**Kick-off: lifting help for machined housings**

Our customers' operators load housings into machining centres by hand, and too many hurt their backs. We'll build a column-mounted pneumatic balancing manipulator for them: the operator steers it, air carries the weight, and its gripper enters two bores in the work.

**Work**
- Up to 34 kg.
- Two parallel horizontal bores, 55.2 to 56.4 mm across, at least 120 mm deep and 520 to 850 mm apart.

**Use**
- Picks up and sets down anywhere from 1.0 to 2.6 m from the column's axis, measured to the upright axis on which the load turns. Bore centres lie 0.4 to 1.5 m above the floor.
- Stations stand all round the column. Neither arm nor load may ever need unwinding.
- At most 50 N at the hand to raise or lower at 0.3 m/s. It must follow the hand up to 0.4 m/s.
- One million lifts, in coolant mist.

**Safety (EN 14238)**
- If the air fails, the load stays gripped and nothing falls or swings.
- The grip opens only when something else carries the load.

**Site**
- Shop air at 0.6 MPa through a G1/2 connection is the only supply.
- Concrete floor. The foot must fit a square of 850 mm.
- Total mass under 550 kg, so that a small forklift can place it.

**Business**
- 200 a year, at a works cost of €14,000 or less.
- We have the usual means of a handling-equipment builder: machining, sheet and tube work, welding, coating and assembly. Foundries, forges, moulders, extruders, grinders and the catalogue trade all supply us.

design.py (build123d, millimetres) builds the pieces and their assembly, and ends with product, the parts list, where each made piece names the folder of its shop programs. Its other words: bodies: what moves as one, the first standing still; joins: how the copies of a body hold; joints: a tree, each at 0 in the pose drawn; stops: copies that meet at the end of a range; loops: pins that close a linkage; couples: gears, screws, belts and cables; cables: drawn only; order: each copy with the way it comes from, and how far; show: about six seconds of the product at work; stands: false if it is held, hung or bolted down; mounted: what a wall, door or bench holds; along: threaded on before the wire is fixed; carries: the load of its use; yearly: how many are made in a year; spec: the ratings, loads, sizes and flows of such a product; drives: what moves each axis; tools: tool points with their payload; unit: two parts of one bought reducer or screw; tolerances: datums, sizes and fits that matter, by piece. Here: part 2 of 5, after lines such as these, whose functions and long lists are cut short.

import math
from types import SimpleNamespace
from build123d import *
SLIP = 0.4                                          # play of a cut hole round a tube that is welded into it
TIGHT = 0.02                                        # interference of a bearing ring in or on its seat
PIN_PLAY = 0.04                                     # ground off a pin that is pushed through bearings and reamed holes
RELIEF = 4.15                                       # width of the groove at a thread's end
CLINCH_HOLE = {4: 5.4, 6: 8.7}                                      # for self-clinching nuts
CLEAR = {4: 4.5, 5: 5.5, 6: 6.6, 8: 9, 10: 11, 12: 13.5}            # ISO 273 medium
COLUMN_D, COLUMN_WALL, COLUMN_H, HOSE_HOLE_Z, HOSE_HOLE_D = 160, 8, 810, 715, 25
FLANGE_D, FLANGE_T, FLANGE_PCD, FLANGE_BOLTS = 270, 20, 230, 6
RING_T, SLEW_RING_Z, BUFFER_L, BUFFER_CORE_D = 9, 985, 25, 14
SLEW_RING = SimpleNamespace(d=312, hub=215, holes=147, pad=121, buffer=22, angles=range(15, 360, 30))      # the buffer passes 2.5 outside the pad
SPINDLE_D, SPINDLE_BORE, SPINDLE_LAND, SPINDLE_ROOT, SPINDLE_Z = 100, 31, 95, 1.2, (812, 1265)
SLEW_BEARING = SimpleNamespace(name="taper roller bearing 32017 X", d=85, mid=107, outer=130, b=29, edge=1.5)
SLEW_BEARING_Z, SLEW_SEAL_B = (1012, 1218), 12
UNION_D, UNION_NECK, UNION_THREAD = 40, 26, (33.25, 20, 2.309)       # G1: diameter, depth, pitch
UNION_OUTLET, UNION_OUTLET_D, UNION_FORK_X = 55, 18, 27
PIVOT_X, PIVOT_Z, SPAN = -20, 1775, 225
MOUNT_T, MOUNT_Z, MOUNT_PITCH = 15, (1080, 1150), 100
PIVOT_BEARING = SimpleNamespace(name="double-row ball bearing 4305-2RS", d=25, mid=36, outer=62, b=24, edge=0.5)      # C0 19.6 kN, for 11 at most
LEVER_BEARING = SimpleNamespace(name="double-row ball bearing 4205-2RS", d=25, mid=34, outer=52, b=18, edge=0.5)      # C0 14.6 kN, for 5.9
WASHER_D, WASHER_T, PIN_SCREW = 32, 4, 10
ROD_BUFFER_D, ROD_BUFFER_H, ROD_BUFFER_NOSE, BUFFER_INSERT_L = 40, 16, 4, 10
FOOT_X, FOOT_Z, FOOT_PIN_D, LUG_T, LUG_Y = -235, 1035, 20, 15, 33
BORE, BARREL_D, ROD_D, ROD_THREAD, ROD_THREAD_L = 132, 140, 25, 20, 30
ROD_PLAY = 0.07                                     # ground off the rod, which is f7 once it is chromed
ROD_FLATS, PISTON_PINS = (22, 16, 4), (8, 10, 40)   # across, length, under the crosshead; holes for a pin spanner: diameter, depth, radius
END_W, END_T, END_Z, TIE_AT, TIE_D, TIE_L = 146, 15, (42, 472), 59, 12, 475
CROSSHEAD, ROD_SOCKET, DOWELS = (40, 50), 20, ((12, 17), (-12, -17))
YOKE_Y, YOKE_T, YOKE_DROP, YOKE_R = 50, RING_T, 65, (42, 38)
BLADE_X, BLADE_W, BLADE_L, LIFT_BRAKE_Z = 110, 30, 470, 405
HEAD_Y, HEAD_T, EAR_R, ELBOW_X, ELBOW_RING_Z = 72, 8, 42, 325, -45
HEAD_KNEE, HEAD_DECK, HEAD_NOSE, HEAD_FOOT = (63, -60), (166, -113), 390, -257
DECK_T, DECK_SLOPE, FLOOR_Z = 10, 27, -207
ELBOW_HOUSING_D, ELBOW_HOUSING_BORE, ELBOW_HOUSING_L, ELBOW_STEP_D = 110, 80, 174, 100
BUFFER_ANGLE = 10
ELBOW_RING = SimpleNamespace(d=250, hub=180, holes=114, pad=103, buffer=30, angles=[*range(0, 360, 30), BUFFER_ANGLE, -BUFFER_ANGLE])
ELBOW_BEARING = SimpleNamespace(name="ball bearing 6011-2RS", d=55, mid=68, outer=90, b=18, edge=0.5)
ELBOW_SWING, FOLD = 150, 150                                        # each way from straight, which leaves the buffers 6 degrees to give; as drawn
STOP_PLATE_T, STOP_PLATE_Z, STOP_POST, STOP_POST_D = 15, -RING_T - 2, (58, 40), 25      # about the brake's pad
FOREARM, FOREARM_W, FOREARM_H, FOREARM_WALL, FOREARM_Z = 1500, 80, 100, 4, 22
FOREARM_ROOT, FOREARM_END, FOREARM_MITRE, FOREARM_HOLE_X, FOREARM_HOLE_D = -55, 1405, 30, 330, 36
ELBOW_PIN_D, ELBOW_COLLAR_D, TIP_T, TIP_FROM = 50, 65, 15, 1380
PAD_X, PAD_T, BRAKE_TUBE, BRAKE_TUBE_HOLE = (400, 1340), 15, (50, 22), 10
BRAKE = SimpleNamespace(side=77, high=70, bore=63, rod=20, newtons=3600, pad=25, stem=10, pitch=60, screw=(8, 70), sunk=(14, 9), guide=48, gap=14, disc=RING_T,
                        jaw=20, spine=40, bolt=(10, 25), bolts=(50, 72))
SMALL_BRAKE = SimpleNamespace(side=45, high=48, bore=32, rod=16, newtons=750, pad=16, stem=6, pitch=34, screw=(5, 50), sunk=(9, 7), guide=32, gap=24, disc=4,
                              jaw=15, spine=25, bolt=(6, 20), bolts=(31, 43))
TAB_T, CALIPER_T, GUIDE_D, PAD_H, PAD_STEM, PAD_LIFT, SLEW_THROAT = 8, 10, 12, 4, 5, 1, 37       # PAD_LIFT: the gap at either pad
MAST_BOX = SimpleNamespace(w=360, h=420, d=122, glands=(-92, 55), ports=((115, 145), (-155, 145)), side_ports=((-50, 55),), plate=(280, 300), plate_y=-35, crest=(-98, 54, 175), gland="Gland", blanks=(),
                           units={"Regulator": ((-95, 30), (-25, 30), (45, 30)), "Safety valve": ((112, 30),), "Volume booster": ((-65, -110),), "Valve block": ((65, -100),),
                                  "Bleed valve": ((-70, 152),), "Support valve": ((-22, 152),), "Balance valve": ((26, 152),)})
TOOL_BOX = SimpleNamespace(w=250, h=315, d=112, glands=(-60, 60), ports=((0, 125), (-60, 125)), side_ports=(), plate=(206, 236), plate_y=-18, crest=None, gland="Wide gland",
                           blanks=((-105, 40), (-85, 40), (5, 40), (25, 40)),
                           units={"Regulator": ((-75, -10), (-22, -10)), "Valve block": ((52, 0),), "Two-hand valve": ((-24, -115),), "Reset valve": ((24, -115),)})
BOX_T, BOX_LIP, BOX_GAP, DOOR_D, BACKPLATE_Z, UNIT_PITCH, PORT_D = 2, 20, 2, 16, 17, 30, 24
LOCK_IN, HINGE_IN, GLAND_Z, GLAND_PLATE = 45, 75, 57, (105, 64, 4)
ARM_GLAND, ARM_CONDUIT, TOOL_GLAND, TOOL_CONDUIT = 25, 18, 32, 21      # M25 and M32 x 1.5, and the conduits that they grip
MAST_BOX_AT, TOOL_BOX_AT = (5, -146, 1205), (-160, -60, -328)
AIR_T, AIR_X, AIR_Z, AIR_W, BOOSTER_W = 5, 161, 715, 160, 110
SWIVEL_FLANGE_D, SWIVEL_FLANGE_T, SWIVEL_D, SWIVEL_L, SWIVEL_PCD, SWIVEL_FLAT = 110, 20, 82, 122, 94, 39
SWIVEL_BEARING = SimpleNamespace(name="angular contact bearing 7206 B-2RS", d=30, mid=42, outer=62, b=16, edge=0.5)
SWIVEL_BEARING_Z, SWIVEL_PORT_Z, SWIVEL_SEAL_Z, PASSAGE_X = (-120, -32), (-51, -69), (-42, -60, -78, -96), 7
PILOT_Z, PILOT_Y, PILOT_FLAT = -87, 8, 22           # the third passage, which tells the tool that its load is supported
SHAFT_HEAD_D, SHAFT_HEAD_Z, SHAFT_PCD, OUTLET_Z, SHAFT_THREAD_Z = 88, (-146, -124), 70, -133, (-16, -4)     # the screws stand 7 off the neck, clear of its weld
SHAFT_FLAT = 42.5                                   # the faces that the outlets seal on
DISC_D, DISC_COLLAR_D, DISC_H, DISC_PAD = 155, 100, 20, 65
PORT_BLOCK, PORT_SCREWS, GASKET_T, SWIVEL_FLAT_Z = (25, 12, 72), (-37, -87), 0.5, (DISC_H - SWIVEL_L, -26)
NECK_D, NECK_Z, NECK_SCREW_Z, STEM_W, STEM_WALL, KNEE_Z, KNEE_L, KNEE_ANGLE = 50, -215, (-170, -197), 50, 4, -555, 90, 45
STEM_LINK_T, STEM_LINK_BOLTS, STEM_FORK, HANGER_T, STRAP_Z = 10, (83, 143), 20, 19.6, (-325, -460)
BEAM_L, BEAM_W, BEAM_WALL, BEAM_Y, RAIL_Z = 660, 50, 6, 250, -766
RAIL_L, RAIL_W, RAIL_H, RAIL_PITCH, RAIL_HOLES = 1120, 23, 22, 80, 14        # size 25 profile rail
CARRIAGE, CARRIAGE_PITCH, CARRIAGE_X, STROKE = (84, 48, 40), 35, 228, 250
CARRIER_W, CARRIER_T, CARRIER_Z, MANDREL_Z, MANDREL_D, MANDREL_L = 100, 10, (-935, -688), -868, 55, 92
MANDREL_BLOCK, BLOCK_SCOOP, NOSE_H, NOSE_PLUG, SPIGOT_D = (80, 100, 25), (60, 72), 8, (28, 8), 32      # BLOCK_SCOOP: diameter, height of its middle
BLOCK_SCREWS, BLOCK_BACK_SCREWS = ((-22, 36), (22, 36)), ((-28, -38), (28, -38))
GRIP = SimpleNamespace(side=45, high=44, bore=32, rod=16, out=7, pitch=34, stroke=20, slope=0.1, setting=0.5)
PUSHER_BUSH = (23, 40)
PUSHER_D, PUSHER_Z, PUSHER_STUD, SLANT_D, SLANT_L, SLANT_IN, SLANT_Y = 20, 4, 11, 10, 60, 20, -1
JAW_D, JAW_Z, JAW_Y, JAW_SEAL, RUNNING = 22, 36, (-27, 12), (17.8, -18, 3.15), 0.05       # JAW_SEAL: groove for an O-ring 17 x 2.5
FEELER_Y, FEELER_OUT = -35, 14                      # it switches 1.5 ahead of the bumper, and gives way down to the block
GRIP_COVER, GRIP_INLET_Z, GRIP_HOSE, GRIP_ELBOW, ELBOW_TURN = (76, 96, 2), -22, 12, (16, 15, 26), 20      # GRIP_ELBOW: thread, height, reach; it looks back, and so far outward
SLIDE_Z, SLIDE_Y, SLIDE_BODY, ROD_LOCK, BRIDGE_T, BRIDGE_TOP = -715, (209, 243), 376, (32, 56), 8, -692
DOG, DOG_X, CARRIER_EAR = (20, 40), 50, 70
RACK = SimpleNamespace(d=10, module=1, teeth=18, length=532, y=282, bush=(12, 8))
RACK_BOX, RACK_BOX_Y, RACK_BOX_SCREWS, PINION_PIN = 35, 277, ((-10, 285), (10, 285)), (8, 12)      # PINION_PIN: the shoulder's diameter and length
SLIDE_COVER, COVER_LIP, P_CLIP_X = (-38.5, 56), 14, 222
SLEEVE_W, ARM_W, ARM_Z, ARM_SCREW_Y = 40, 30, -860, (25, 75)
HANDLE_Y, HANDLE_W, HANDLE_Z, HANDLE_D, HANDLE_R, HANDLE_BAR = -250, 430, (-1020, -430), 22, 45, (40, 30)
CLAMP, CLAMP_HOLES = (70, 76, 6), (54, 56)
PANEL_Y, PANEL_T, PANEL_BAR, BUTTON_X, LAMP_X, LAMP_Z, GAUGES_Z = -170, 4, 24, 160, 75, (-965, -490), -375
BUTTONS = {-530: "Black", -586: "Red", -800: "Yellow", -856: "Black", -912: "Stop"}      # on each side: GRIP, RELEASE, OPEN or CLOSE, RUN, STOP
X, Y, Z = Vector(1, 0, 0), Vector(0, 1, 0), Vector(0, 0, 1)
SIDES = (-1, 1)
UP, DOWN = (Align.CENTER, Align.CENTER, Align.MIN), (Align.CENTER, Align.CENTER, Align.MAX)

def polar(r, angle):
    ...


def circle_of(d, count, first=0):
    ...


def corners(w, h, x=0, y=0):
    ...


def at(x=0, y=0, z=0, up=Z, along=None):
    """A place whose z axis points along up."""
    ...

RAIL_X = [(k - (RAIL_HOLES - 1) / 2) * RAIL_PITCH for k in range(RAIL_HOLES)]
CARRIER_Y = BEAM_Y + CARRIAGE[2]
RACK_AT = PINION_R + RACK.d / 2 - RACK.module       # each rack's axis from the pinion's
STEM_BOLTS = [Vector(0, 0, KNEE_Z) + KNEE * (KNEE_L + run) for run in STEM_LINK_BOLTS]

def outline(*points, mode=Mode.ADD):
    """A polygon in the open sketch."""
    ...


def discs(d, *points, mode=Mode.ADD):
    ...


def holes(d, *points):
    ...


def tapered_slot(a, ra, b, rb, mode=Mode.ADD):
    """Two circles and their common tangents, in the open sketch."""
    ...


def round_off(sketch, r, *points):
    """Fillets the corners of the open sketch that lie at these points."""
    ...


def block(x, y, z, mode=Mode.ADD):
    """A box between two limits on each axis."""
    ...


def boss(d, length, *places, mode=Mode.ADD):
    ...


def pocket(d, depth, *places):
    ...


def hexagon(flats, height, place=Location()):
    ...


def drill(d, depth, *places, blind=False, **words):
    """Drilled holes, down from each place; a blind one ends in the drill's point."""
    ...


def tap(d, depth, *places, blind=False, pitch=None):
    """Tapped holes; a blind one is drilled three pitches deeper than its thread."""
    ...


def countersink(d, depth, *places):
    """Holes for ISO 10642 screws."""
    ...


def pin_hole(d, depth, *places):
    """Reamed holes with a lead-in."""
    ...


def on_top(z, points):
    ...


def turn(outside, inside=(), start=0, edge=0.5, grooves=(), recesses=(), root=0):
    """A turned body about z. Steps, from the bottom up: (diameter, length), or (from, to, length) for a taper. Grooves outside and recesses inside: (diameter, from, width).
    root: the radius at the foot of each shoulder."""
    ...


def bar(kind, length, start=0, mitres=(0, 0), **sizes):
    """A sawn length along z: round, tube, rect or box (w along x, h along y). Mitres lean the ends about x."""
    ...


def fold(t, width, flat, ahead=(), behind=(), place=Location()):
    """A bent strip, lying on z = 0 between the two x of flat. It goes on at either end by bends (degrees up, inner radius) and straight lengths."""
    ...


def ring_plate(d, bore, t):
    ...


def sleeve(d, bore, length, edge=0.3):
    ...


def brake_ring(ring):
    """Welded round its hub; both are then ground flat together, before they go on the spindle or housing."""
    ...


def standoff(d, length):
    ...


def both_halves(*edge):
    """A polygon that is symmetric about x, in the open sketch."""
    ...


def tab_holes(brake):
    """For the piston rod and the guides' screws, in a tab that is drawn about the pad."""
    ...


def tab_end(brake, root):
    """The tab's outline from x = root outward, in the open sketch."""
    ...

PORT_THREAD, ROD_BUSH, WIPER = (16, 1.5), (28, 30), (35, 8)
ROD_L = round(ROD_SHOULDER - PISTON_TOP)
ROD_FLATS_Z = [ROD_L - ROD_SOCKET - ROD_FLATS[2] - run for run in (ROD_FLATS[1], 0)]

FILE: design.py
def make_piston_rod():
    """A spanner holds it by its flats, which stay 14 above the wiper at the end of the stroke."""
    relief = ROD_THREAD - 2.3
    with BuildPart() as piece:
        turn([(ROD_THREAD, ROD_THREAD_L), (ROD_D - ROD_PLAY, ROD_L), (ROD_THREAD, ROD_THREAD_L)], start=-ROD_THREAD_L, edge=1,
             grooves=[(relief, -RELIEF, RELIEF), (relief, ROD_L, RELIEF)])
        for s in SIDES:
            block((-ROD_D, ROD_D), (s * ROD_FLATS[0] / 2, s * ROD_D), ROD_FLATS_Z, Mode.SUBTRACT)
    return piece.part


def make_crosshead():
    """The rod's whole diameter stands in its socket, so that the lift brake's moment doesn't bend the thread's neck."""
    w, h = CROSSHEAD
    with BuildPart() as piece:
        bar("rect", 2 * YOKE_Y, -YOKE_Y, w=w, h=h)
        tap(ROD_THREAD, h - ROD_SOCKET, at(0, h / 2, 0, Y), pitch=1.5)
        pocket(ROD_D, ROD_SOCKET, at(0, -h / 2, 0, -Y))
        tap(PIN_SCREW, 18, *[at(0, 0, s * YOKE_Y, Z * s) for s in SIDES], blind=True)
        drill(7.98, 14, *[at(x, y, s * YOKE_Y, Z * s) for x, y in DOWELS for s in SIDES], blind=True, ream=True)
    return piece.part


def yoke_plate(blade):
    """About the lever's pin."""
    with BuildPart() as piece:
        with BuildSketch() as face:
            tapered_slot((0, 0), YOKE_R[0], (0, -YOKE_DROP), YOKE_R[1])
            if blade:
                inner, outer, under = BLADE_X - BLADE_W / 2, BLADE_X + BLADE_W / 2, -YOKE_DROP - YOKE_R[1]
                outline((0, -20), (0, under), (inner, under + 8), (inner, -BLADE_L), (outer, -BLADE_L), (outer, -YOKE_DROP))
                round_off(face, 12, (inner, under + 8), (inner, -BLADE_L), (outer, -BLADE_L), (outer, -YOKE_DROP))
        extrude(amount=YOKE_T)
        pin_hole(LEVER_BEARING.d, YOKE_T, at(0, 0, YOKE_T))
        drill(PIN_SCREW + 0.2, YOKE_T, at(0, -YOKE_DROP, YOKE_T))
        drill(8.02, YOKE_T, *on_top(YOKE_T, [(x, y - YOKE_DROP) for x, y in DOWELS]), ream=True)
    return piece.part


def make_yoke_plate():
    return yoke_plate(False)


def make_brake_blade():
    return yoke_plate(True)


# ---------------------------------------------------------------- elbow head and forearm
def make_head_plate():
    nose = [(HEAD_NOSE, HEAD_DECK[1]), (HEAD_NOSE, HEAD_FOOT + 27), (HEAD_NOSE - 30, HEAD_FOOT)]
    with BuildPart() as piece:
        with BuildSketch() as face:
            with Locations((0, -SPAN / 2)):
                SlotCenterToCenter(SPAN, 2 * EAR_R, rotation=90)
            outline((0, 0), (0, -SPAN - EAR_R), (150, HEAD_FOOT), *nose[::-1], HEAD_DECK, HEAD_KNEE, polar(EAR_R, 17))
            round_off(face, 8, HEAD_DECK, HEAD_KNEE, *nose[1:])
        extrude(amount=HEAD_T)
        pin_hole(PIVOT_BEARING.d, HEAD_T, *on_top(HEAD_T, [(0, 0), (0, -SPAN)]))
        tap(6, HEAD_T, *on_top(HEAD_T, [(65, HEAD_FOOT + 10), (HEAD_NOSE - 40, HEAD_FOOT + 27)]))
        drill(4, HEAD_T, at(52, HEAD_FOOT + 25, HEAD_T))
    return piece.part


DECK_FLAT, DECK_R = (HEAD_DECK[0] - ELBOW_X + 6, HEAD_NOSE - ELBOW_X - 1), 25


def make_head_deck():
    """About the elbow's axis; the hoses can pass the drop-shaped hole."""
    slope = Pos(DECK_FLAT[0], 0, DECK_R + DECK_T) * Rot(0, DECK_SLOPE, 0) * Pos(0, 0, -DECK_R - DECK_T)
    with BuildPart() as piece:
        fold(DECK_T, 2 * HEAD_Y, DECK_FLAT, behind=[(DECK_SLOPE, DECK_R), 106])
        pocket(ELBOW_HOUSING_D + SLIP, DECK_T, at(0, 0, DECK_T))
        with BuildSketch(Plane(slope)):
            tapered_slot((-70, 0), 17, (-49, 0), 7)
        extrude(amount=DECK_T, mode=Mode.SUBTRACT)
    return piece.part


def make_head_floor():
    with BuildPart() as piece:
        with BuildSketch():
            outline(*[(x - ELBOW_X, y) for x, y in ((70, -HEAD_Y), (HEAD_NOSE - 1, -HEAD_Y), (HEAD_NOSE - 1, HEAD_Y), (70, HEAD_Y))])
            holes(ELBOW_HOUSING_D + SLIP, (0, 0))
        extrude(amount=DECK_T)
    return piece.part


def make_elbow_housing():
    seat, b = ELBOW_BEARING.outer - TIGHT, ELBOW_BEARING.b
    with BuildPart() as piece:
        turn([(ELBOW_HOUSING_D, ELBOW_HOUSING_L - RING_T), (ELBOW_STEP_D, RING_T)],
             [(seat, b), (ELBOW_HOUSING_BORE, ELBOW_HOUSING_L - 2 * b - 2), (seat, b + 2)], start=-ELBOW_HOUSING_L, edge=1)
    return piece.part


def make_elbow_hub():
    with BuildPart() as piece:
        with BuildSketch():
            Circle(ELBOW_RING.hub / 2)
            holes(ELBOW_STEP_D + SLIP, (0, 0))
            holes(8.5, polar(78, 180))
        extrude(amount=RING_T)
    return piece.part


def make_elbow_ring():
    return brake_ring(ELBOW_RING)


def make_forearm_tube():
    """Along z from the elbow's axis, y up."""
    with BuildPart() as piece:
        bar("box", FOREARM_END - FOREARM_ROOT, FOREARM_ROOT, (0, FOREARM_MITRE), w=FOREARM_W, h=FOREARM_H, wall=FOREARM_WALL)
        pocket(ELBOW_PIN_D + SLIP, FOREARM_H, at(0, FOREARM_H / 2, 0, Y))
        pocket(FOREARM_HOLE_D, FOREARM_WALL, at(0, -FOREARM_H / 2, FOREARM_HOLE_X, -Y))
        drill(BRAKE_TUBE_HOLE, FOREARM_WALL, at(-FOREARM_W / 2, BRAKE_TUBE[1], BRAKE_TUBE[0], -X))
    return piece.part


ELBOW_NUT_Z = -ELBOW_HOUSING_L
ELBOW_THREAD_Z = (ELBOW_NUT_Z - 17, ELBOW_NUT_Z + 3)


def make_elbow_pin():
    """M50 x 1.5 for the locknut."""
    thread, shoulder = ELBOW_THREAD_Z[1] - ELBOW_THREAD_Z[0], -2
    with BuildPart() as piece:
        turn([(50, thread), (ELBOW_BEARING.d - PIN_PLAY / 2, shoulder - ELBOW_THREAD_Z[1]), (ELBOW_COLLAR_D, BRAKE.gap - shoulder), (ELBOW_PIN_D, TAB_T + FOREARM_H + 5)],
             start=ELBOW_THREAD_Z[0], edge=1, grooves=[(47.7, ELBOW_THREAD_Z[1] - RELIEF, RELIEF)])
    return piece.part


STOP_POSTS = [(STOP_POST[0], s * STOP_POST[1]) for s in SIDES]


def make_root_plate():
    """Under the forearm's root; carries the elbow brake and, on a fork round its jaw, the stop."""
    x, y = STOP_POST
    with BuildPart() as piece:
        with BuildSketch() as face:
            tab_end(BRAKE, -ELBOW_RING.pad - 70)
            both_halves((12, BRAKE.guide + 12), (x + 18, y + 18), (x + 18, BRAKE.jaw / 2 + 2), (BRAKE.spine - 3, BRAKE.jaw / 2 + 2))
            round_off(face, 14, *[(x + 18, s * (y + 18)) for s in SIDES])
            holes(ELBOW_PIN_D + SLIP, (-ELBOW_RING.pad, 0))
            holes(CLEAR[12], *STOP_POSTS)
        extrude(amount=TAB_T)
        tab_holes(BRAKE)
    return piece.part


def make_stop_post():
    with BuildPart() as piece:
        bar("tube", BRAKE.gap - STOP_PLATE_Z, d=STOP_POST_D, wall=6)
    return piece.part


def make_stop_plate():
    """Reaches under the ring and meets its buffers; the brake's jaw floats free in its window."""
    (x, y), end = STOP_POST, BRAKE.bolts[1] + BRAKE.bolt[0] + 2
    half = polar(ELBOW_RING.holes, 180 - ELBOW_SWING - BUFFER_ANGLE)[1] - ELBOW_RING.buffer / 2
    nose, edge = -BRAKE.pad / 2 - 2, [(-30, half), (27, half), (x - 16, y + 16), (x + 16, y + 16), (end + 14, half)]
    with BuildPart() as piece:
        with BuildSketch() as face:
            both_halves(*edge)
            round_off(face, 8, *[(u, s * v) for u, v in edge for s in SIDES])
            with Locations(((nose + end) / 2, 0)):
                RectangleRounded(end - nose, BRAKE.pad + 2, 2, mode=Mode.SUBTRACT)
        extrude(amount=STOP_PLATE_T)
        tap(12, STOP_PLATE_T, *on_top(STOP_PLATE_T, STOP_POSTS))
    return piece.part


def tube_cap(height, hole=0, centre=None):
    with BuildPart() as piece:
        with BuildSketch():
            RectangleRounded(FOREARM_W - 3, height - 3, 7)
            if hole:
                holes(hole, centre)
        extrude(amount=FOREARM_WALL)
    return piece.part


def make_root_cap():
    return tube_cap(FOREARM_H)


def make_tip_cap():
    return tube_cap(FOREARM_H / math.cos(math.radians(FOREARM_MITRE)), 48, (0, -28))


def make_tip_plate():
    with BuildPart() as piece:
        with BuildSketch():
            Circle(SWIVEL_FLANGE_D / 2 + 2)
            root, half = TIP_FROM - FOREARM, FOREARM_W / 2 - 8
            outline((root, -half), polar(SWIVEL_FLANGE_D / 2 + 2, -102), polar(SWIVEL_FLANGE_D / 2 + 2, 102), (root, half))
        extrude(amount=TIP_T)
        drill(CLEAR[8], TIP_T, *on_top(TIP_T, circle_of(SWIVEL_PCD, 4, 45)))
    return piece.part


def make_forearm_pad():
    """One half of the foam sleeve."""
    with BuildPart() as piece:
        with BuildSketch():
            RectangleRounded(FOREARM_W + 2 * PAD_T, FOREARM_H + 2 * PAD_T, 2 * FOREARM_WALL + PAD_T)
            RectangleRounded(FOREARM_W, FOREARM_H, 2 * FOREARM_WALL, mode=Mode.SUBTRACT)
            split(bisect_by=Plane.YZ)
        extrude(amount=PAD_X[1] - PAD_X[0])
    return piece.part


# ---------------------------------------------------------------- cabinets (x to the right, y up, z toward the door)
def hinge_places(box):
    return [s * (box.h / 2 - HINGE_IN) for s in SIDES]


def backplate_posts(box):
    return corners(box.plate[0] - 24, box.plate[1] - 24, 0, box.plate_y)


MOUNT_SCREWS = [(s * MOUNT_PITCH / 2, z + MOUNT_T / 2 - MAST_BOX_AT[2]) for z in MOUNT_Z for s in SIDES]
HINGE_SCREWS = (-9, 9)


def cabinet_shell(box, screws=()):
    corner = 2 * BOX_T
    side = [(90, BOX_T), box.d - 2 * corner, (90, BOX_T), BOX_LIP - corner]
    with BuildPart() as piece:
        fold(BOX_T, box.h - 2 * BOX_T, (corner - box.w / 2, box.w / 2 - corner), side, side)
        pocket(PORT_D, BOX_T, *on_top(BOX_T, box.ports))
        for y, z in box.side_ports:
            pocket(PORT_D, BOX_T, at(box.w / 2, y, z, X))
        for x, y in screws:
            pocket(CLEAR[8], BOX_T, at(x, y, BOX_T))
        drill(CLINCH_HOLE[4], BOX_T, *[at(-box.w / 2, y + dy, box.d - 12, -X) for y in hinge_places(box) for dy in HINGE_SCREWS])
    return piece.part


def gland_screws(x):
    return corners(GLAND_PLATE[0] - 16, GLAND_PLATE[1] - 16, x, GLAND_Z)


def cabinet_end(box, glands):
    with BuildPart() as piece:
        with BuildSketch():
            RectangleRounded(box.w, box.d, 2 * BOX_T, align=(Align.CENTER, Align.MIN))
            if glands:
                holes(40, *[(x, GLAND_Z) for x in box.glands])
        extrude(amount=BOX_T)
        screws = [p for x in box.glands for p in gland_screws(x)] if glands else box.blanks      # blanks: spare fixings, shut by their screws
        if screws:
            drill(CLINCH_HOLE[4], BOX_T, *on_top(BOX_T, screws))
    return piece.part


def cabinet_door(box):
    """Face down: its x runs the other way."""
    corner = 2 * BOX_T
    rim = [(90, BOX_T), DOOR_D - corner]
    w, h = box.w - 2 * corner, box.h - 2 * corner
    with BuildPart() as piece:
        fold(BOX_T, h, (-w / 2, w / 2), rim, rim)
        fold(BOX_T, w, (-h / 2, h / 2), rim, rim, Rot(0, 0, 90))
        pocket(19.2, BOX_T, at(LOCK_IN - box.w / 2, 0, BOX_T))
        drill(CLINCH_HOLE[4], BOX_T, *[at(box.w / 2, y + dy, 8, X) for y in hinge_places(box) for dy in HINGE_SCREWS])
    return piece.part


def unit_screws(box):
    return [(x + s * UNIT_PITCH / 2, y) for places in box.units.values() for x, y in places for s in SIDES]


def backplate(box):
    with BuildPart() as piece:
        with BuildSketch():
            with Locations((0, box.plate_y)):
                RectangleRounded(*box.plate, 5)
            if box.crest:
                left, right, top = box.crest
                with Locations(((left + right) / 2, top / 2)):
                    RectangleRounded(right - left, top, 5)
            holes(CLEAR[6], *backplate_posts(box))
            holes(CLEAR[5], *unit_screws(box))
        extrude(amount=BOX_T)
    return piece.part


def make_mast_shell():
    return cabinet_shell(MAST_BOX, MOUNT_SCREWS)


def make_mast_gland_end():
    return cabinet_end(MAST_BOX, True)


def make_mast_plain_end():
    return cabinet_end(MAST_BOX, False)


def make_mast_door():
    return cabinet_door(MAST_BOX)


def make_mast_backplate():
    return backplate(MAST_BOX)


def make_tool_shell():
    return cabinet_shell(TOOL_BOX)


def make_tool_gland_end():
    return cabinet_end(TOOL_BOX, True)


def make_tool_plain_end():
    return cabinet_end(TOOL_BOX, False)


def make_tool_door():
    return cabinet_door(TOOL_BOX)


def make_tool_backplate():
    return backplate(TOOL_BOX)


def make_backplate_post():
    return standoff(12, BACKPLATE_Z - BOX_T)


def gland_plate(d):
    w, h, t = GLAND_PLATE
    with BuildPart() as piece:
        with BuildSketch():
            RectangleRounded(w, h, 6)
            holes(CLEAR[4], *corners(w - 16, h - 16))
        extrude(amount=t)
        tap(d, t, at(0, 0, t), pitch=1.5)
    return piece.part


def make_gland_plate():
    return gland_plate(ARM_GLAND)


def make_wide_gland_plate():
    return gland_plate(TOOL_GLAND)


AIR_SCREWS = corners(30, 70, 0, AIR_Z)


def make_air_bracket():
    """Upside down, about the column's axis, on the flange's underside."""
    r, under = 6, COLUMN_H - FLANGE_T
    with BuildPart() as piece:
        fold(AIR_T, AIR_W, (COLUMN_D / 2 + 7, AIR_X - r - AIR_T), [(90, r), 120])
        pocket(CLEAR[12], AIR_T, *on_top(AIR_T, [polar(FLANGE_PCD / 2, s * 30) for s in SIDES]))
        pocket(CLEAR[8], AIR_T, *[at(AIR_X, y, under - z, X) for y, z in AIR_SCREWS])
    return piece.part


# ---------------------------------------------------------------- tool swivel and stem
FITTING, PLUG, SMALL_PLUG = (10, 1), (10, 1, 8), (8, 1, 8)      # M10 x 1 air port; DIN 906 plugs: thread, pitch, length
SWIVEL_PORTS = (*SWIVEL_PORT_Z, PILOT_Z)
PILOT_FLAT_Z = [PILOT_Z + s * PILOT_FLAT / 2 for s in SIDES]


SEAL_BORE, PORT_RECESS = SWIVEL_BEARING.d + 0.2, (31.6, 6, 2)       # PORT_RECESS: diameter, width, length of each flank

def make_swivel_housing():
    """Its port block lies on -x, its third port on +y. The ports open in recesses whose flanks, like the bore's mouth, slope by 20 degrees, so that no edge meets an O-ring."""
    seat, relief, b = SWIVEL_BEARING.outer - TIGHT, SWIVEL_BEARING.outer - 10, SWIVEL_BEARING.b
    low, high = SWIVEL_BEARING_Z[0] + b, SWIVEL_BEARING_Z[1]
    d, width, flank = PORT_RECESS
    bore, z = [(d, SEAL_BORE, flank)], low + 2 + flank
    for port in sorted(SWIVEL_PORTS):
        bore += [(SEAL_BORE, port - width / 2 - flank - z), (SEAL_BORE, d, flank), (d, width), (d, SEAL_BORE, flank)]
        z = port + width / 2 + flank
    with BuildPart() as piece:
        turn([(SWIVEL_D, SWIVEL_L - SWIVEL_FLANGE_T), (SWIVEL_FLANGE_D, SWIVEL_FLANGE_T)],
             [(seat, low + SWIVEL_L), (relief, 2), *bore, (SEAL_BORE, high - 2 - z), (relief, 2), (seat, -high)], start=-SWIVEL_L, edge=1)
        block((-SWIVEL_D, -SWIVEL_FLAT), (-SWIVEL_D, SWIVEL_D), SWIVEL_FLAT_Z, Mode.SUBTRACT)
        block((-SWIVEL_D, SWIVEL_D), (SWIVEL_FLAT, SWIVEL_D), PILOT_FLAT_Z, Mode.SUBTRACT)
        tap(FITTING[0], 9, at(0, SWIVEL_FLAT, PILOT_Z, Y), blind=True, pitch=FITTING[1])
        drill(4, SWIVEL_FLAT - 10, at(0, SWIVEL_FLAT, PILOT_Z, Y))
        tap(8, SWIVEL_FLANGE_T, *on_top(0, circle_of(SWIVEL_PCD, 4, 45)))
        drill(5, SWIVEL_FLAT - 10, *[at(-SWIVEL_FLAT, 0, z, -X) for z in SWIVEL_PORT_Z])
        tap(5, 10, *[at(-SWIVEL_FLAT, 0, z, -X) for z in PORT_SCREWS], blind=True)
    return piece.part


def make_port_block():
    """Along the swivel's z; y points away from the housing."""
    w, t, length = PORT_BLOCK
    with BuildPart() as piece:
        bar("rect", length, -SWIVEL_L + DISC_H + 2, w=w, h=t)
        tap(FITTING[0], t, *[at(0, t / 2, z, Y) for z in SWIVEL_PORT_Z], pitch=FITTING[1])
        countersink(5, t, *[at(0, t / 2, z, Y) for z in PORT_SCREWS])
    return piece.part


def make_port_gasket():
    w, _, length = PORT_BLOCK
    with BuildPart() as piece:
        with BuildSketch():
            with Locations((0, -SWIVEL_L + DISC_H + 2 + length / 2)):
                RectangleRounded(w, length, 1)
            holes(CLEAR[5], *[(0, z) for z in SWIVEL_PORT_Z + PORT_SCREWS])
        extrude(amount=GASKET_T)
    return piece.part


PASSAGES = [*[(X * s, PASSAGE_X, z, 8, PLUG) for s, z in zip(SIDES, SWIVEL_PORT_Z)], (Y, PILOT_Y, PILOT_Z, 6, SMALL_PLUG)]      # side, radius, port, bore, plug


def make_swivel_shaft():
    """Three air passages between four O-rings; M30 x 1.5 for the locknut. Both bearings are a push fit on it, so that the housing lifts off."""
    d, (foot, head), seat = SWIVEL_BEARING.d, SHAFT_HEAD_Z, SWIVEL_BEARING_Z[0]
    thread, top = SHAFT_THREAD_Z
    with BuildPart() as piece:
        turn([(SHAFT_HEAD_D, head - foot), (d + 10, seat - head), (d, top - seat)], start=foot, edge=1,
             grooves=[(26, z - 1.575, 3.15) for z in SWIVEL_SEAL_Z] + [(26, z - 3, 6) for z in SWIVEL_PORTS] + [(27.7, thread - 3.15, 3.15)])
        countersink(6, head - foot, *on_top(head, circle_of(SHAFT_PCD, 4, 45)))
        for way, r, z, bore, plug in PASSAGES:
            passage, outlet = at(*(way * r + Z * foot), -Z), at(*(way * SHAFT_FLAT + Z * OUTLET_Z), way)
            with Locations(outlet):
                Box(SHAFT_HEAD_D, SHAFT_HEAD_D, 5, align=UP, mode=Mode.SUBTRACT)
            tap(plug[0], plug[2] + 1.5, passage, blind=True, pitch=plug[1])
            drill(bore, z - foot + 1, passage, blind=True)
            drill(4, 13 - r, at(*(way * 13 + Z * z), way))
            tap(FITTING[0], 10, outlet, blind=True, pitch=FITTING[1])
            drill(5, SHAFT_FLAT - r, outlet)
    return piece.part


DISC_SCREWS = (60, -60)


def make_swivel_disc():
    t = SMALL_BRAKE.disc
    with BuildPart() as piece:
        turn([(DISC_D, t), (DISC_COLLAR_D, DISC_H - t)], [(SWIVEL_D + 0.1, DISC_H)])
        tap(6, 10, *[at(*polar(DISC_COLLAR_D / 2, a), 12, Vector(*polar(1, a)), Z) for a in DISC_SCREWS])
    return piece.part


def make_stem_flange():
    """Takes the swivel's shaft and carries its brake. It is tapped once the neck is welded on, with a fillet of 4."""
    with BuildPart() as piece:
        with BuildSketch():
            tab_end(SMALL_BRAKE, -DISC_PAD)
            discs(SHAFT_HEAD_D, (-DISC_PAD, 0))
            holes(10, (-DISC_PAD, 0))
        extrude(amount=TAB_T)
        tab_holes(SMALL_BRAKE)
        tap(6, TAB_T, *on_top(TAB_T, [(x - DISC_PAD, y) for x, y in circle_of(SHAFT_PCD, 4, 45)]))
    return piece.part


NECK_SCREWS = [at(0, NECK_D / 2, z, Y) for z in NECK_SCREW_Z]


def make_stem_neck():
    with BuildPart() as piece:
        bar("tube", SHAFT_HEAD_Z[0] - TAB_T - NECK_Z, NECK_Z, d=NECK_D, wall=STEM_WALL)
        tap(6, STEM_WALL + 1, *NECK_SCREWS)
    return piece.part


def make_stem_collar():
    return ring_plate(68, 30, TAB_T)


def make_stem_tube():
    with BuildPart() as piece:
        bar("box", NECK_Z - TAB_T - KNEE_Z, KNEE_Z, (KNEE_ANGLE / 2, 0), w=STEM_W, h=STEM_W, wall=STEM_WALL)
    return piece.part


def make_stem_knee():
    with BuildPart() as piece:
        bar("box", KNEE_L, -KNEE_L, (0, -KNEE_ANGLE / 2), w=STEM_W, h=STEM_W, wall=STEM_WALL)
    return piece.part


def make_stem_link():
    """Its tongue is welded into the knee."""
    half, tongue, eye = STEM_W / 2, 16, 20
    with BuildPart() as piece:
        with BuildSketch():
            edge = [(-30, tongue), (0, tongue), (0, half), (30, half + 4), (STEM_LINK_BOLTS[1], eye)]
            outline(*edge, *[(x, -y) for x, y in edge[::-1]])
            discs(2 * eye, (STEM_LINK_BOLTS[1], 0))
        extrude(amount=STEM_LINK_T)
        drill(12.2, STEM_LINK_T, *on_top(STEM_LINK_T, [(x, 0) for x in STEM_LINK_BOLTS]))
    return piece.part


STRAP_PITCH, STRAP_T = STEM_W + 12, 8


def strap(t, fastening):
    with BuildPart() as piece:
        with BuildSketch():
            RectangleRounded(STRAP_PITCH + 20, 20, 3)
        extrude(amount=t)
        fastening(t, *on_top(t, [(s * STRAP_PITCH / 2, 0) for s in SIDES]))
    return piece.part


def make_cabinet_bar():
    return strap(-STEM_W / 2 - TOOL_BOX_AT[0] - TOOL_BOX.w / 2, lambda t, *places: tap(6, t, *places))


def make_stem_strap():
    return strap(STRAP_T, lambda t, *places: drill(CLEAR[6], t, *places))


# ---------------------------------------------------------------- gripper (plates that face the work are drawn with x along the rail and y up)
BEAM_BACK = BEAM_Y - BEAM_W
GUARD_BLOCK, GUARD_SCREWS = (100, 30, 95), corners(76, 16)
STOP_BAR_L, STOP_BAR_T, STOP_BAR_FOOT, STOP_BAR_SCREWS = 95, 20, 10, (-50, -34)


def make_hanger():
    """Its x is the tool's y. Both faces are ground and left bare where they enter the stem's fork."""
    bolts = [(p.Y, p.Z) for p in STEM_BOLTS]
    top, under, sleeve_top = RAIL_Z + BEAM_W / 2, RAIL_Z - BEAM_W / 2, ARM_Z + SLEEVE_W / 2
    with BuildPart() as piece:
        with BuildSketch():
            tapered_slot(bolts[0], 17, bolts[1], 19)
            outline((bolts[0][0] - 17, bolts[0][1]), (120, sleeve_top), (BEAM_BACK - 10, sleeve_top), (BEAM_BACK, under), (BEAM_BACK, top), (bolts[1][0] + 13, bolts[1][1] + 13), bolts[0])
        extrude(amount=HANGER_T)
        drill(12.2, HANGER_T, *on_top(HANGER_T, bolts))
    return piece.part


def make_beam():
    """Along z; its y looks at the work, its x down."""
    with BuildPart() as piece:
        bar("box", BEAM_L, -BEAM_L / 2, w=BEAM_W, h=BEAM_W, wall=BEAM_WALL)
        tap(6, BEAM_WALL, *[at(0, BEAM_W / 2, z, Y) for z in RAIL_X if abs(z) < BEAM_L / 2])
        tap(6, BEAM_WALL, *[at(BEAM_W / 2, 0, s * 25, X) for s in SIDES])
    return piece.part


def make_bridge():
    """Holds the nose of one slide cylinder and lets the other, which is pushed in through it, pass."""
    foot, half = RAIL_Z + BEAM_W / 2 - SLIDE_Z, (SLIDE_Y[1] - SLIDE_Y[0]) / 2
    top = BRIDGE_TOP - SLIDE_Z
    with BuildPart() as piece:
        with BuildSketch() as face:
            edge = [(20, foot), (40, foot + 14), (40, top)]
            outline(*edge, *[(-x, y) for x, y in edge[::-1]])
            round_off(face, 4, (40, top), (-40, top))
            holes(22.4, (-half, 0))
            holes(ROD_LOCK[0] + 1, (half, 0))
        extrude(amount=BRIDGE_T)
        tap(4, 8, at(0, top, BRIDGE_T / 2, Y), blind=True)
    return piece.part


BRIDGE_X = SLIDE_BODY / 2 + BRIDGE_T / 2


P_CLIP_AT = (SLIDE_COVER[0] - 4, -2 - COVER_LIP / 2)      # on the outside of the cover's lip


def make_slide_cover():
    """Its x is the tool's y. Its lip, at the back, carries the clips of the two hose loops."""
    with BuildPart() as piece:
        fold(2, 2 * CARRIAGE_X + 14, SLIDE_COVER, behind=[(-90, 2), COVER_LIP])
        fillet(piece.edges().filter_by(Axis.Z).group_by(Axis.X)[-1], 12)
        pocket(CLEAR[4], 2, *on_top(2, [(0, s * BRIDGE_X) for s in SIDES]))
        with BuildSketch():
            with Locations(*[(34, s * 85) for s in SIDES]):
                SlotOverall(26, 9)
        extrude(amount=2, mode=Mode.SUBTRACT)
        drill(CLINCH_HOLE[4], 2, *[at(P_CLIP_AT[0], s * P_CLIP_X, P_CLIP_AT[1], -X) for s in SIDES])
    return piece.part


RACK_BOX_FOOT = RAIL_Z - BEAM_W / 2 - SLIDE_Z
PINION_Y, PINION_ROOM = RACK.y - 7, RACK.module * (RACK.teeth + 3)
RAIL_SLOT = ([RAIL_Z - SLIDE_Z + s * (RAIL_W / 2 + 2.5) for s in SIDES], BEAM_Y + RAIL_H + 2.5)      # between these heights, as far as this y


def make_rack_box():
    """About the pinion's axis. It stands on the guard's block, reaches over the rail, and holds both racks in mesh."""
    half = RACK_BOX / 2
    with BuildPart() as piece:
        bar("rect", BRIDGE_TOP - 1 - SLIDE_Z - RACK_BOX_FOOT, RACK_BOX_FOOT, w=RACK_BOX, h=RACK_BOX)
        block((-half, half), (-half, RAIL_SLOT[1] - RACK_BOX_Y), RAIL_SLOT[0], Mode.SUBTRACT)
        pocket(PINION_ROOM, RACK_BOX_Y + half - PINION_Y, at(0, half, 0, Y))
        tap(6, PINION_Y - RACK_BOX_Y + half, at(0, -half, 0, -Y))
        drill(RACK.bush[0], RACK_BOX, *[at(half, RACK.y - RACK_BOX_Y, s * RACK_AT, X) for s in SIDES], ream=True)
        tap(6, 12, *[at(x, y - RACK_BOX_Y, RACK_BOX_FOOT, -Z) for x, y in RACK_BOX_SCREWS], blind=True)
    return piece.part


def make_guard_block():
    w, h, length = GUARD_BLOCK
    with BuildPart() as piece:
        bar("rect", length, w=w, h=h)
        drill(CLEAR[6], h, *[at(s * 25, h / 2, BEAM_W / 2, Y) for s in SIDES])
        drill(CLEAR[6], h, *[at(x, h / 2, y - BEAM_BACK, Y) for x, y in RACK_BOX_SCREWS])
        tap(6, 12, *on_top(length, GUARD_SCREWS), blind=True)
        tap(6, 12, *[at(s * w / 2, 0, length + y, X * s) for s in SIDES for y in STOP_BAR_SCREWS], blind=True)
    return piece.part


def make_stop_bar():
    """About the front corner of the guard's block; its bolt sets how far the mandrel closes."""
    foot, end = STOP_BAR_SCREWS[0] - 8, STOP_BAR_L
    shape = [(0, foot), (STOP_BAR_FOOT, foot), (STOP_BAR_FOOT, -10), (end - 14, -10), (end - 14, -24), (end, -24), (end, 9), (0, 9)]
    with BuildPart() as piece:
        with BuildSketch() as face:
            outline(*shape)
            round_off(face, 3, *shape[2:4])
        extrude(amount=STOP_BAR_T)
        drill(CLEAR[6], STOP_BAR_FOOT, *[at(0, y, STOP_BAR_T / 2, -X) for y in STOP_BAR_SCREWS])
        tap(8, 24, at(end, 0, STOP_BAR_T / 2, X), blind=True)
    return piece.part


def make_front_guard():
    """About the middle of its block."""
    shape = [(-50, -17), (50, -17), (50, 60), (112, 60), (112, 93), (20, 93), (-25, 117), (-100, 117), (-100, 87), (-50, 87)]
    with BuildPart() as piece:
        with BuildSketch() as face:
            outline(*shape)
            round_off(face, 40, *shape[5:7])
            round_off(face, 6, *shape[:5], *shape[7:])
            holes(CLEAR[6], *GUARD_SCREWS)
        extrude(amount=4)
    return piece.part


BUMPER_X, EAR_SCREW_Z = RAIL_L / 2 + 22, 54


def make_rail_end():
    """Behind each end of the rail, for the bumper."""
    root = RAIL_X[-2] - 15
    with BuildPart() as piece:
        with BuildSketch() as face:
            shape = [(root, -12), (BUMPER_X + 14, -20), (BUMPER_X + 14, 68), (BUMPER_X - 12, 68), (BUMPER_X - 50, 14), (root, 12)]
            outline(*shape)
            round_off(face, 8, *shape[1:5])
        extrude(amount=8)
        tap(6, 8, *on_top(8, [(x, 0) for x in RAIL_X[-2:]]))
        tap(8, 8, *on_top(8, [(BUMPER_X, 0), (BUMPER_X, EAR_SCREW_Z)]))
    return piece.part


DOG_SCREWS, SKID_SCREWS, GRIP_SCREWS = (-5.5, 5.5), (-25, 25), corners(GRIP.pitch, GRIP.pitch)


def make_carrier():
    """Its ear points outward: the one plate is turned over for the other hand."""
    (foot, top), half = CARRIER_Z, CARRIER_W / 2
    at_mandrel = lambda points: on_top(CARRIER_T, [(x, MANDREL_Z + y) for x, y in points])
    with BuildPart() as piece:
        with BuildSketch() as face:
            ear = SLIDE_Z - DOG[1] / 2 - 2
            outline((-half, foot), (half, foot), (half, ear - 10), (CARRIER_EAR, ear), (CARRIER_EAR, top), (-half, top))
            round_off(face, 60, (-half, top))
            round_off(face, 4, (half, ear - 10), (CARRIER_EAR, ear), (CARRIER_EAR, top))
            holes(PUSHER_D + 2, (0, MANDREL_Z))
            holes(CLEAR[12], (0, MANDREL_Z + FEELER_Y))
        extrude(amount=CARRIER_T)
        drill(CLEAR[6], CARRIER_T, *on_top(CARRIER_T, corners(CARRIAGE_PITCH, CARRIAGE_PITCH, 0, RAIL_Z)), *at_mandrel(BLOCK_BACK_SCREWS))
        drill(CLEAR[5], CARRIER_T, *on_top(CARRIER_T, [(DOG_X, SLIDE_Z + y) for y in DOG_SCREWS]))
        tap(6, CARRIER_T, *at_mandrel(BLOCK_SCREWS))
        tap(5, CARRIER_T, *at_mandrel(GRIP_SCREWS))
        tap(8, CARRIER_T, at(0, SLIDE_Z, CARRIER_T))
        tap(5, 12, *[at(x, foot, CARRIER_T / 2, -Y) for x in SKID_SCREWS], blind=True)
    return piece.part


DOG_L = CARRIER_Y - SLIDE_Y[0] + 12


def make_dog():
    """Reaches back from the carrier to the rack and the piston rod's coupling; it has the holes for either hand."""
    w, h = DOG
    with BuildPart() as piece:
        bar("rect", DOG_L, -DOG_L, w=w, h=h)
        tap(5, 12, *[at(0, y, 0) for y in DOG_SCREWS], blind=True)
        tap(10, w, *[at(w / 2, 0, y - CARRIER_Y, X) for y in SLIDE_Y], pitch=1.25)
        drill(CLEAR[5], w, *[at(w / 2, s * RACK_AT, RACK.y - CARRIER_Y, X) for s in SIDES])
    return piece.part


PLUNGER_L = (MANDREL_BLOCK[0] - SPIGOT_D) / 2 - 2


def make_mandrel_block():
    """The work comes home against its face or, if it is tall, against the bumper; either way it has pressed the feeler."""
    w, h, t = MANDREL_BLOCK
    with BuildPart() as piece:
        bar("rect", t, w=w, h=h)
        pocket(SPIGOT_D, t, at(0, 0, t))
        pocket(BLOCK_SCOOP[0], t, at(0, BLOCK_SCOOP[1], t))
        countersink(6, t, *on_top(t, BLOCK_SCREWS))
        tap(6, 13, *[at(x, y, 0, -Z) for x, y in BLOCK_BACK_SCREWS], blind=True)
        tap(12, t, at(0, FEELER_Y, t), pitch=1)
        tap(12, PLUNGER_L + 3.5, at(-w / 2, 0, t / 2, -X), pitch=1.5)
    return piece.part


SLANT = Vector(0, GRIP.slope, 1).normalized()
JAW_EYE = Vector(0, SLANT_Y + GRIP.slope * (JAW_Z - PUSHER_Z), JAW_Z)
SPIGOT_H = MANDREL_BLOCK[2] - 1
PUSHER_BORE_L = SPIGOT_H + JAW_Z + JAW_D / 2 + 3


def make_mandrel():
    """The index plunger locks its spigot in the block, with the jaw down; pulled, it lets the mandrel be changed for another size."""
    taper, lead = 24, 3.5
    with BuildPart() as piece:
        turn([(SPIGOT_D - PIN_PLAY, SPIGOT_H), (MANDREL_D, MANDREL_L - taper), (MANDREL_D, 40, taper)],
             [PUSHER_BUSH, (PUSHER_D + 1, PUSHER_BORE_L - PUSHER_BUSH[1]), (NOSE_PLUG[0], SPIGOT_H + MANDREL_L - PUSHER_BORE_L)], start=-SPIGOT_H, edge=1)
        mouth = at(0, -MANDREL_D / 2, JAW_Z, -Y)
        drill(JAW_D, MANDREL_D / 2 + JAW_Y[1] + 3, mouth, blind=True, ream=True, countersink=JAW_D + 2 * lead)
        with Locations(mouth):      # leads the jaw's O-ring in
            Cone(JAW_D / 2, JAW_D / 2 + lead, lead, align=DOWN, mode=Mode.SUBTRACT)
        drill(6.1, (SPIGOT_D - PUSHER_BUSH[0]) / 2 + 1, at(-SPIGOT_D / 2, 0, -MANDREL_BLOCK[2] / 2, -X))
        drill(8, 8, at(*polar(MANDREL_D / 2, 150), 14, Vector(*polar(1, 150)), Z), blind=True)
    return piece.part


def make_mandrel_nose():
    """Plugs the mandrel, and lets it breathe. A 5 mm drift through its hole taps the slanted pin back, to free the work by hand."""
    d, length = NOSE_PLUG
    with BuildPart() as piece:
        turn([(d + 0.1, length), (34, 3), (34, 26, NOSE_H - 3)], [(6, length + NOSE_H - 2), (6, 10, 2)], start=-length)
    return piece.part


PUSHER_L = CARRIER_T + MANDREL_BLOCK[2] + PUSHER_Z - GRIP.out


def make_pusher():
    """About its face; M8 for the grip cylinder's rod."""
    with BuildPart() as piece:
        turn([(8, PUSHER_STUD), (PUSHER_D - RUNNING, PUSHER_L)], start=-PUSHER_L - PUSHER_STUD, grooves=[(6, -PUSHER_L - 3.15, 3.15)])
        drill(SLANT_D - TIGHT, SLANT_IN + 2, at(*(Vector(0, SLANT_Y, 0) + SLANT), SLANT), blind=True, ream=True)
    return piece.part


def make_grip_jaw():
    """Along the mandrel's y; the rim of its tip bites in the work's bore. Its O-ring keeps dirt out, and the jaw in while the mandrel is off."""
    (tip, top), d = JAW_Y, JAW_D - RUNNING
    with BuildPart() as piece:
        turn([(10, d, 4), (d, top - tip - 4)], start=tip, grooves=[JAW_SEAL])
        way = Vector(0, -SLANT.Z, SLANT.Y)
        drill(SLANT_D + 0.1, JAW_D + 2, at(*(Z * JAW_EYE.Y + way * (JAW_D / 2 + 1)), way), ream=True)
    return piece.part


def make_grip_cover():
    """Over the grip cylinder and the sensing valve, on the cylinder's screws; the tubes come in at the top."""
    w, h, t = GRIP_COVER
    rim, x, y = [(90, t), GRIP.high - t - 1], w / 2 - 2 * t, h / 2 - 2 * t
    with BuildPart() as piece:
        fold(t, 2 * y, (-x, x), rim, rim)
        fold(t, 2 * x, (-y, y), rim, place=Rot(0, 0, 90))
        pocket(CLEAR[5], t, *on_top(t, GRIP_SCREWS))
        pocket(GRIP_ELBOW[0] + 0.4, t, at(0, h / 2, GRIP.high + t + GRIP_INLET_Z, Y))
    return piece.part


def make_skid():
    """Under the carrier; its x points back."""
    with BuildPart() as piece:
        fold(3, CARRIER_W, (-22, 45), [(50, 5), 55])
        pocket(CLEAR[5], 3, *on_top(3, [(0, y) for y in SKID_SCREWS]))
    return piece.part


# ---------------------------------------------------------------- handle
ARM_END = HANDLE_Y + HANDLE_BAR[1] / 2 + CLAMP[2]
SLEEVE_WALL, ARM_WALL, ARM_ROOT, NUT_BAR_T = 4, 3, 100, 10


def make_handle_sleeve():
    """Along the tool's y; its own y points down."""
    with BuildPart() as piece:
        bar("box", BEAM_BACK, w=SLEEVE_W, h=SLEEVE_W, wall=SLEEVE_WALL)
        drill(CLEAR[8], SLEEVE_WALL, *[at(0, SLEEVE_W / 2, z, Y) for z in ARM_SCREW_Y])
    return piece.part


def make_handle_arm():
    with BuildPart() as piece:
        bar("box", ARM_ROOT - ARM_END, ARM_END, w=ARM_W, h=ARM_W, wall=ARM_WALL)
        drill(CLEAR[8], ARM_WALL, *[at(0, ARM_W / 2, z, Y) for z in ARM_SCREW_Y])
    return piece.part


def make_nut_bar():
    with BuildPart() as piece:      # welded into the handle's arm
        bar("rect", ARM_ROOT - 10, 10, w=16, h=NUT_BAR_T)
        tap(8, NUT_BAR_T, *[at(0, NUT_BAR_T / 2, z, Y) for z in ARM_SCREW_Y])
    return piece.part


def clamp_plate(tapped):
    w, h, t = CLAMP
    with BuildPart() as piece:
        with BuildSketch():
            RectangleRounded(w, h, 4)
            if not tapped:
                holes(CLEAR[6], *corners(*CLAMP_HOLES))
        extrude(amount=t)
        if tapped:
            tap(6, t, *on_top(t, corners(*CLAMP_HOLES)))
    return piece.part


def make_arm_plate():
    return clamp_plate(True)


def make_clamp_plate():
    return clamp_plate(False)


def make_handle_bar():
    with BuildPart() as piece:
        bar("box", HANDLE_Z[1] - HANDLE_Z[0] + 32, HANDLE_Z[0] - 16, w=HANDLE_BAR[0], h=HANDLE_BAR[1], wall=2)
    return piece.part


LOOP_REACH, LOOP_H, LOOP_WALL = (HANDLE_W - HANDLE_BAR[0]) / 2, HANDLE_Z[1] - HANDLE_Z[0], 2


def make_handle_loop():
    with BuildPart() as piece:
        with BuildLine() as path:
            FilletPolyline((0, 0), (LOOP_REACH, 0), (LOOP_REACH, LOOP_H), (0, LOOP_H), radius=HANDLE_R)
        with BuildSketch(Plane.YZ):
            Circle(HANDLE_D / 2)
            holes(HANDLE_D - 2 * LOOP_WALL, (0, 0))
        sweep(path=path.line)
    return piece.part


def make_panel_post():
    return standoff(12, PANEL_Y - HANDLE_Y - HANDLE_D / 2)


PANEL_POSTS = [(s * BUTTON_X, z) for s in SIDES for z in HANDLE_Z]
BOX_PITCH = 28


def make_panel():
    """The frame that carries buttons, indicators and gauges"""
    box_screws = [(s * BUTTON_X, z + t * BOX_PITCH / 2) for s in SIDES for z in BUTTONS for t in SIDES]
    box_screws += [(s * LAMP_X + t * BOX_PITCH / 2, z) for s in SIDES for z in LAMP_Z for t in SIDES] + [(s * LAMP_X, GAUGES_Z) for s in SIDES]
    with BuildPart() as piece:
        with BuildSketch():
            with Locations(*[(s * BUTTON_X, (HANDLE_Z[0] + GAUGES_Z) / 2) for s in SIDES]):
                RectangleRounded(PANEL_BAR, GAUGES_Z - HANDLE_Z[0] + PANEL_BAR, 4)
            with Locations(*[(0, z) for z in (*LAMP_Z, GAUGES_Z)]):
                Rectangle(2 * BUTTON_X, PANEL_BAR)
            holes(CLEAR[6], *PANEL_POSTS)
            holes(CLEAR[4], *box_screws)
        extrude(amount=PANEL_T)
    return piece.part


# ---------------------------------------------------------------- bought parts
NUT = {6: (10, 5.2), 8: (13, 6.8), 10: (16, 8.4), 12: (18, 10.8), 16: (24, 14.8)}      # across flats, height
CAP_HEAD, HEX_HEAD = {4: 7, 5: 8.5, 6: 10, 8: 13, 10: 16, 12: 18}, {6: 4, 8: 5.3, 12: 7.5}
BUTTON_HEAD = {4: 7.6, 5: 9.5, 6: 10.5, 8: 14, 10: 17.5}
WASHER = {8: (8.4, 16, 1.6), 12: (13, 24, 2.5)}


def socket(d, top, depth):
    with BuildSketch(Plane.XY.offset(top)) as key:
        RegularPolygon(0.33 * d, 6, major_radius=False)
    extrude(key.sketch, -depth, mode=Mode.SUBTRACT)


def make_cap_screw(d, length):
    with BuildPart() as piece:
        turn([(d, length), (CAP_HEAD[d], 0.9 * d), (CAP_HEAD[d], CAP_HEAD[d] - 0.2 * d, 0.1 * d)], start=-length, edge=0)
        socket(1.2 * d, d, 0.55 * d)
    return piece.part


def make_button_screw(d, length):
    head = BUTTON_HEAD[d]
    with BuildPart() as piece:
        turn([(d, length), (head, 0.08 * d), (head, 0.9 * head, 0.14 * d), (0.9 * head, 0.48 * head, 0.33 * d)], start=-length, edge=0)
        socket(0.9 * d, 0.55 * d, 0.35 * d)
    return piece.part


def make_countersunk_screw(d, length):
    with BuildPart() as piece:
        turn([(d, length - 0.62 * d), (d, 2.24 * d, 0.62 * d)], start=-length, edge=0)
        socket(d, 0, 0.4 * d)
    return piece.part


def make_hex_bolt(d, length):
    with BuildPart() as piece:
        hexagon(NUT[d][0], HEX_HEAD[d])
        boss(d, length, at(up=-Z))
    return piece.part


def make_set_screw(d, length):
    with BuildPart() as piece:
        turn([(0.8 * d, d, 0.1 * d), (d, length - 0.1 * d)], start=-length, edge=0)
        socket(0.75 * d, 0, 0.35 * d)
    return piece.part


def make_threaded_rod(d, length):
    with BuildPart() as piece:
        boss(d, length, at(up=-Z))
    return piece.part


def make_tie_rod():
    return make_threaded_rod(TIE_D, TIE_L)


def make_tie_nut():
    return make_nut(TIE_D)


def make_dowel(d, length):
    with BuildPart() as piece:
        turn([(d, length)], edge=0.6)
    return piece.part


def hex_nut(flats, height, bore):
    with BuildPart() as piece:
        hexagon(flats, height)
        boss(bore, height, mode=Mode.SUBTRACT)
    return piece.part


def make_nut(d):
    return hex_nut(*NUT[d], d)


def make_lock_nut(d):
    flats, height = NUT[d]
    with BuildPart() as piece:
        hexagon(flats, height)
        boss(flats - 1, height + 0.3 * d)
        boss(d, 2 * height, mode=Mode.SUBTRACT)
    return piece.part


def make_clinch_nut(d):
    with BuildPart() as piece:
        turn([(CLINCH_HOLE[d], 0.9), {4: (7.9, 2), 6: (11, 4)}[d]], start=-0.9, edge=0)
        pocket(d, 6, at(0, 0, 4))
    return piece.part


def make_washer(d):
    bore, outer, t = WASHER[d]
    return ring_plate(outer, bore, t)


def make_o_ring(bore, cord):
    with BuildPart() as piece:
        Torus((bore + cord) / 2, cord / 2)
    return piece.part


def inner_ring(bearing):
    with BuildPart() as piece:
        turn([(bearing.mid, bearing.b)], [(bearing.d, bearing.b)], edge=bearing.edge, grooves=[(bearing.mid - 3, bearing.b / 4, bearing.b / 2)])
    return piece.part


def outer_ring(bearing):
    rim, rib = (bearing.mid + 0.5, bearing.b / 4 + 0.03), (bearing.mid - 2.94, bearing.b / 2 - 0.06)
    with BuildPart() as piece:
        turn([(bearing.outer, bearing.b)], [rim, rib, rim])
    return piece.part


def slotted_nut(thread, d, height):
    with BuildPart() as piece:
        turn([(d - 9, d, 2), (d, height - 2)], [(thread, height)], edge=0)
        with PolarLocations(d / 2, 4):
            Box(5, 6, height, align=UP, mode=Mode.SUBTRACT)
    return piece.part


def make_slew_nut():
    return slotted_nut(SLEW_BEARING.d, 110, 16)


def make_elbow_nut():
    return slotted_nut(50, 68, 14)


def make_swivel_nut():
    return slotted_nut(30, 44, 11)


def make_slew_seal():
    with BuildPart() as piece:
        turn([(SLEW_BEARING.outer, SLEW_SEAL_B)], [(SPINDLE_LAND - 1.5, 3), (SPINDLE_LAND - 1.5, SPINDLE_LAND + 20, 2), (SPINDLE_LAND + 20, SLEW_SEAL_B - 5)], edge=0)
    return piece.part


def make_union_stem():
    """About the top of its neck; the long hexagon seats on the spindle's end, and a spanner takes it over the cap."""
    with BuildPart() as piece:
        hexagon(36, UNION_NECK + 12, at(0, 0, -UNION_NECK))
        boss(UNION_THREAD[0], UNION_NECK + 16, at(up=-Z))
        boss(20, 45)
        boss(28, 10, at(0, 0, 25))
        pocket(14, UNION_NECK + 61, at(0, 0, 45))
    return piece.part


def make_union_body():
    with BuildPart() as piece:
        boss(UNION_D, 55, at(0, 0, 13))
        boss(UNION_OUTLET_D, 34, at(0, 0, UNION_OUTLET, X))
        boss(20.2, 46, at(0, 0, 13), mode=Mode.SUBTRACT)
        boss(28.1, 10.1, at(0, 0, 24.95), mode=Mode.SUBTRACT)
        pocket(9, 34, at(34, 0, UNION_OUTLET, X))
    return piece.part


HOSE_FITTING_H = 30


def make_hose_fitting():
    with BuildPart() as piece:
        boss(UNION_THREAD[0], 16, at(up=-Z))
        hexagon(41, 10)
        boss(22, HOSE_FITTING_H)
        pocket(9, HOSE_FITTING_H + 16, at(0, 0, HOSE_FITTING_H))
    return piece.part


def make_grease_nipple():
    with BuildPart() as piece:
        turn([(6, 5.5), (4.5, 6.5), (4.5, 6.5, 1.5), (6.5, 3.5, 3)], start=-5.5, edge=0)
        hexagon(7, 3)
    return piece.part


def make_ring_buffer():
    return sleeve(SLEW_RING.buffer, BUFFER_CORE_D - 0.4, BUFFER_L, 1)

def make_elbow_buffer():
    return sleeve(ELBOW_RING.buffer, BUFFER_CORE_D - 0.4, BUFFER_L, 1)


def make_rod_buffer():
    """Its nose meets the block; the flange of its steel insert is its back, and lies on the nut or, above the block, on the striker. The insert ends short of the nose"""
    with BuildPart() as piece:
        turn([(ROD_BUFFER_D - 2 * ROD_BUFFER_NOSE, ROD_BUFFER_D, ROD_BUFFER_NOSE), (ROD_BUFFER_D, ROD_BUFFER_H - ROD_BUFFER_NOSE)],
             [(17, ROD_BUFFER_H - BUFFER_INSERT_L), (16, BUFFER_INSERT_L)], edge=1)
    return piece.part


ROD_END_H, ROD_END_THREAD = 64, 28


def make_rod_end():
    """ISO 12240-4, series K, about its eye."""
    with BuildPart() as piece:
        boss(42, 15, at(0, -7.5, 0, Y))
        boss(19.4, 21, at(0, -10.5, 0, Y))
        boss(22, ROD_END_H - 22, at(0, 0, -ROD_END_H))
        boss(14, 25, at(up=-Z))
        hexagon(24, 8, at(0, 0, -ROD_END_H))
        pocket(16, 21, at(0, 10.5, 0, Y))
        pocket(16, ROD_END_THREAD, at(0, 0, -ROD_END_H, -Z))
    return piece.part


def make_foot_bush():
    """Its bore closes by 0.04 as it is pressed in."""
    with BuildPart() as piece:
        turn([(FOOT_PIN_D + 3 + 2 * TIGHT, LUG_T), (30, 1.5)], [(FOOT_PIN_D + 0.06, LUG_T + 1.5)], start=-LUG_T, edge=0.3)
    return piece.part


def make_rod_bush():
    return sleeve(ROD_BUSH[0] + 2 * TIGHT, ROD_D + 0.06, ROD_BUSH[1], 0.45)


def make_wiper():
    with BuildPart() as piece:
        turn([(WIPER[0], WIPER[1])], [(ROD_D + 5, WIPER[1] - 3), (ROD_D + 5, ROD_D - 0.3, 2.5), (ROD_D - 0.3, 0.5)], edge=0.3)
    return piece.part


def lip_seal(bore, d, height, wide=0.3):
    """A U-cup that opens along z. Only its two thin lips touch, and the air presses them on."""
    a, b, heel = bore / 2, d / 2, 0.4 * height
    with BuildPart() as piece:
        with BuildSketch(Plane.XZ) as section:
            outline((a + 0.4, 0), (b - 0.4, 0), (b - 0.4, heel), (b + wide, height - 1), (b - 0.5, height), (b - 1.5, heel),
                    (a + 1.5, heel), (a + 0.5, height), (a - wide, height - 1), (a + 0.4, heel))
        revolve(section.sketch, Axis.Z)
    return piece.part
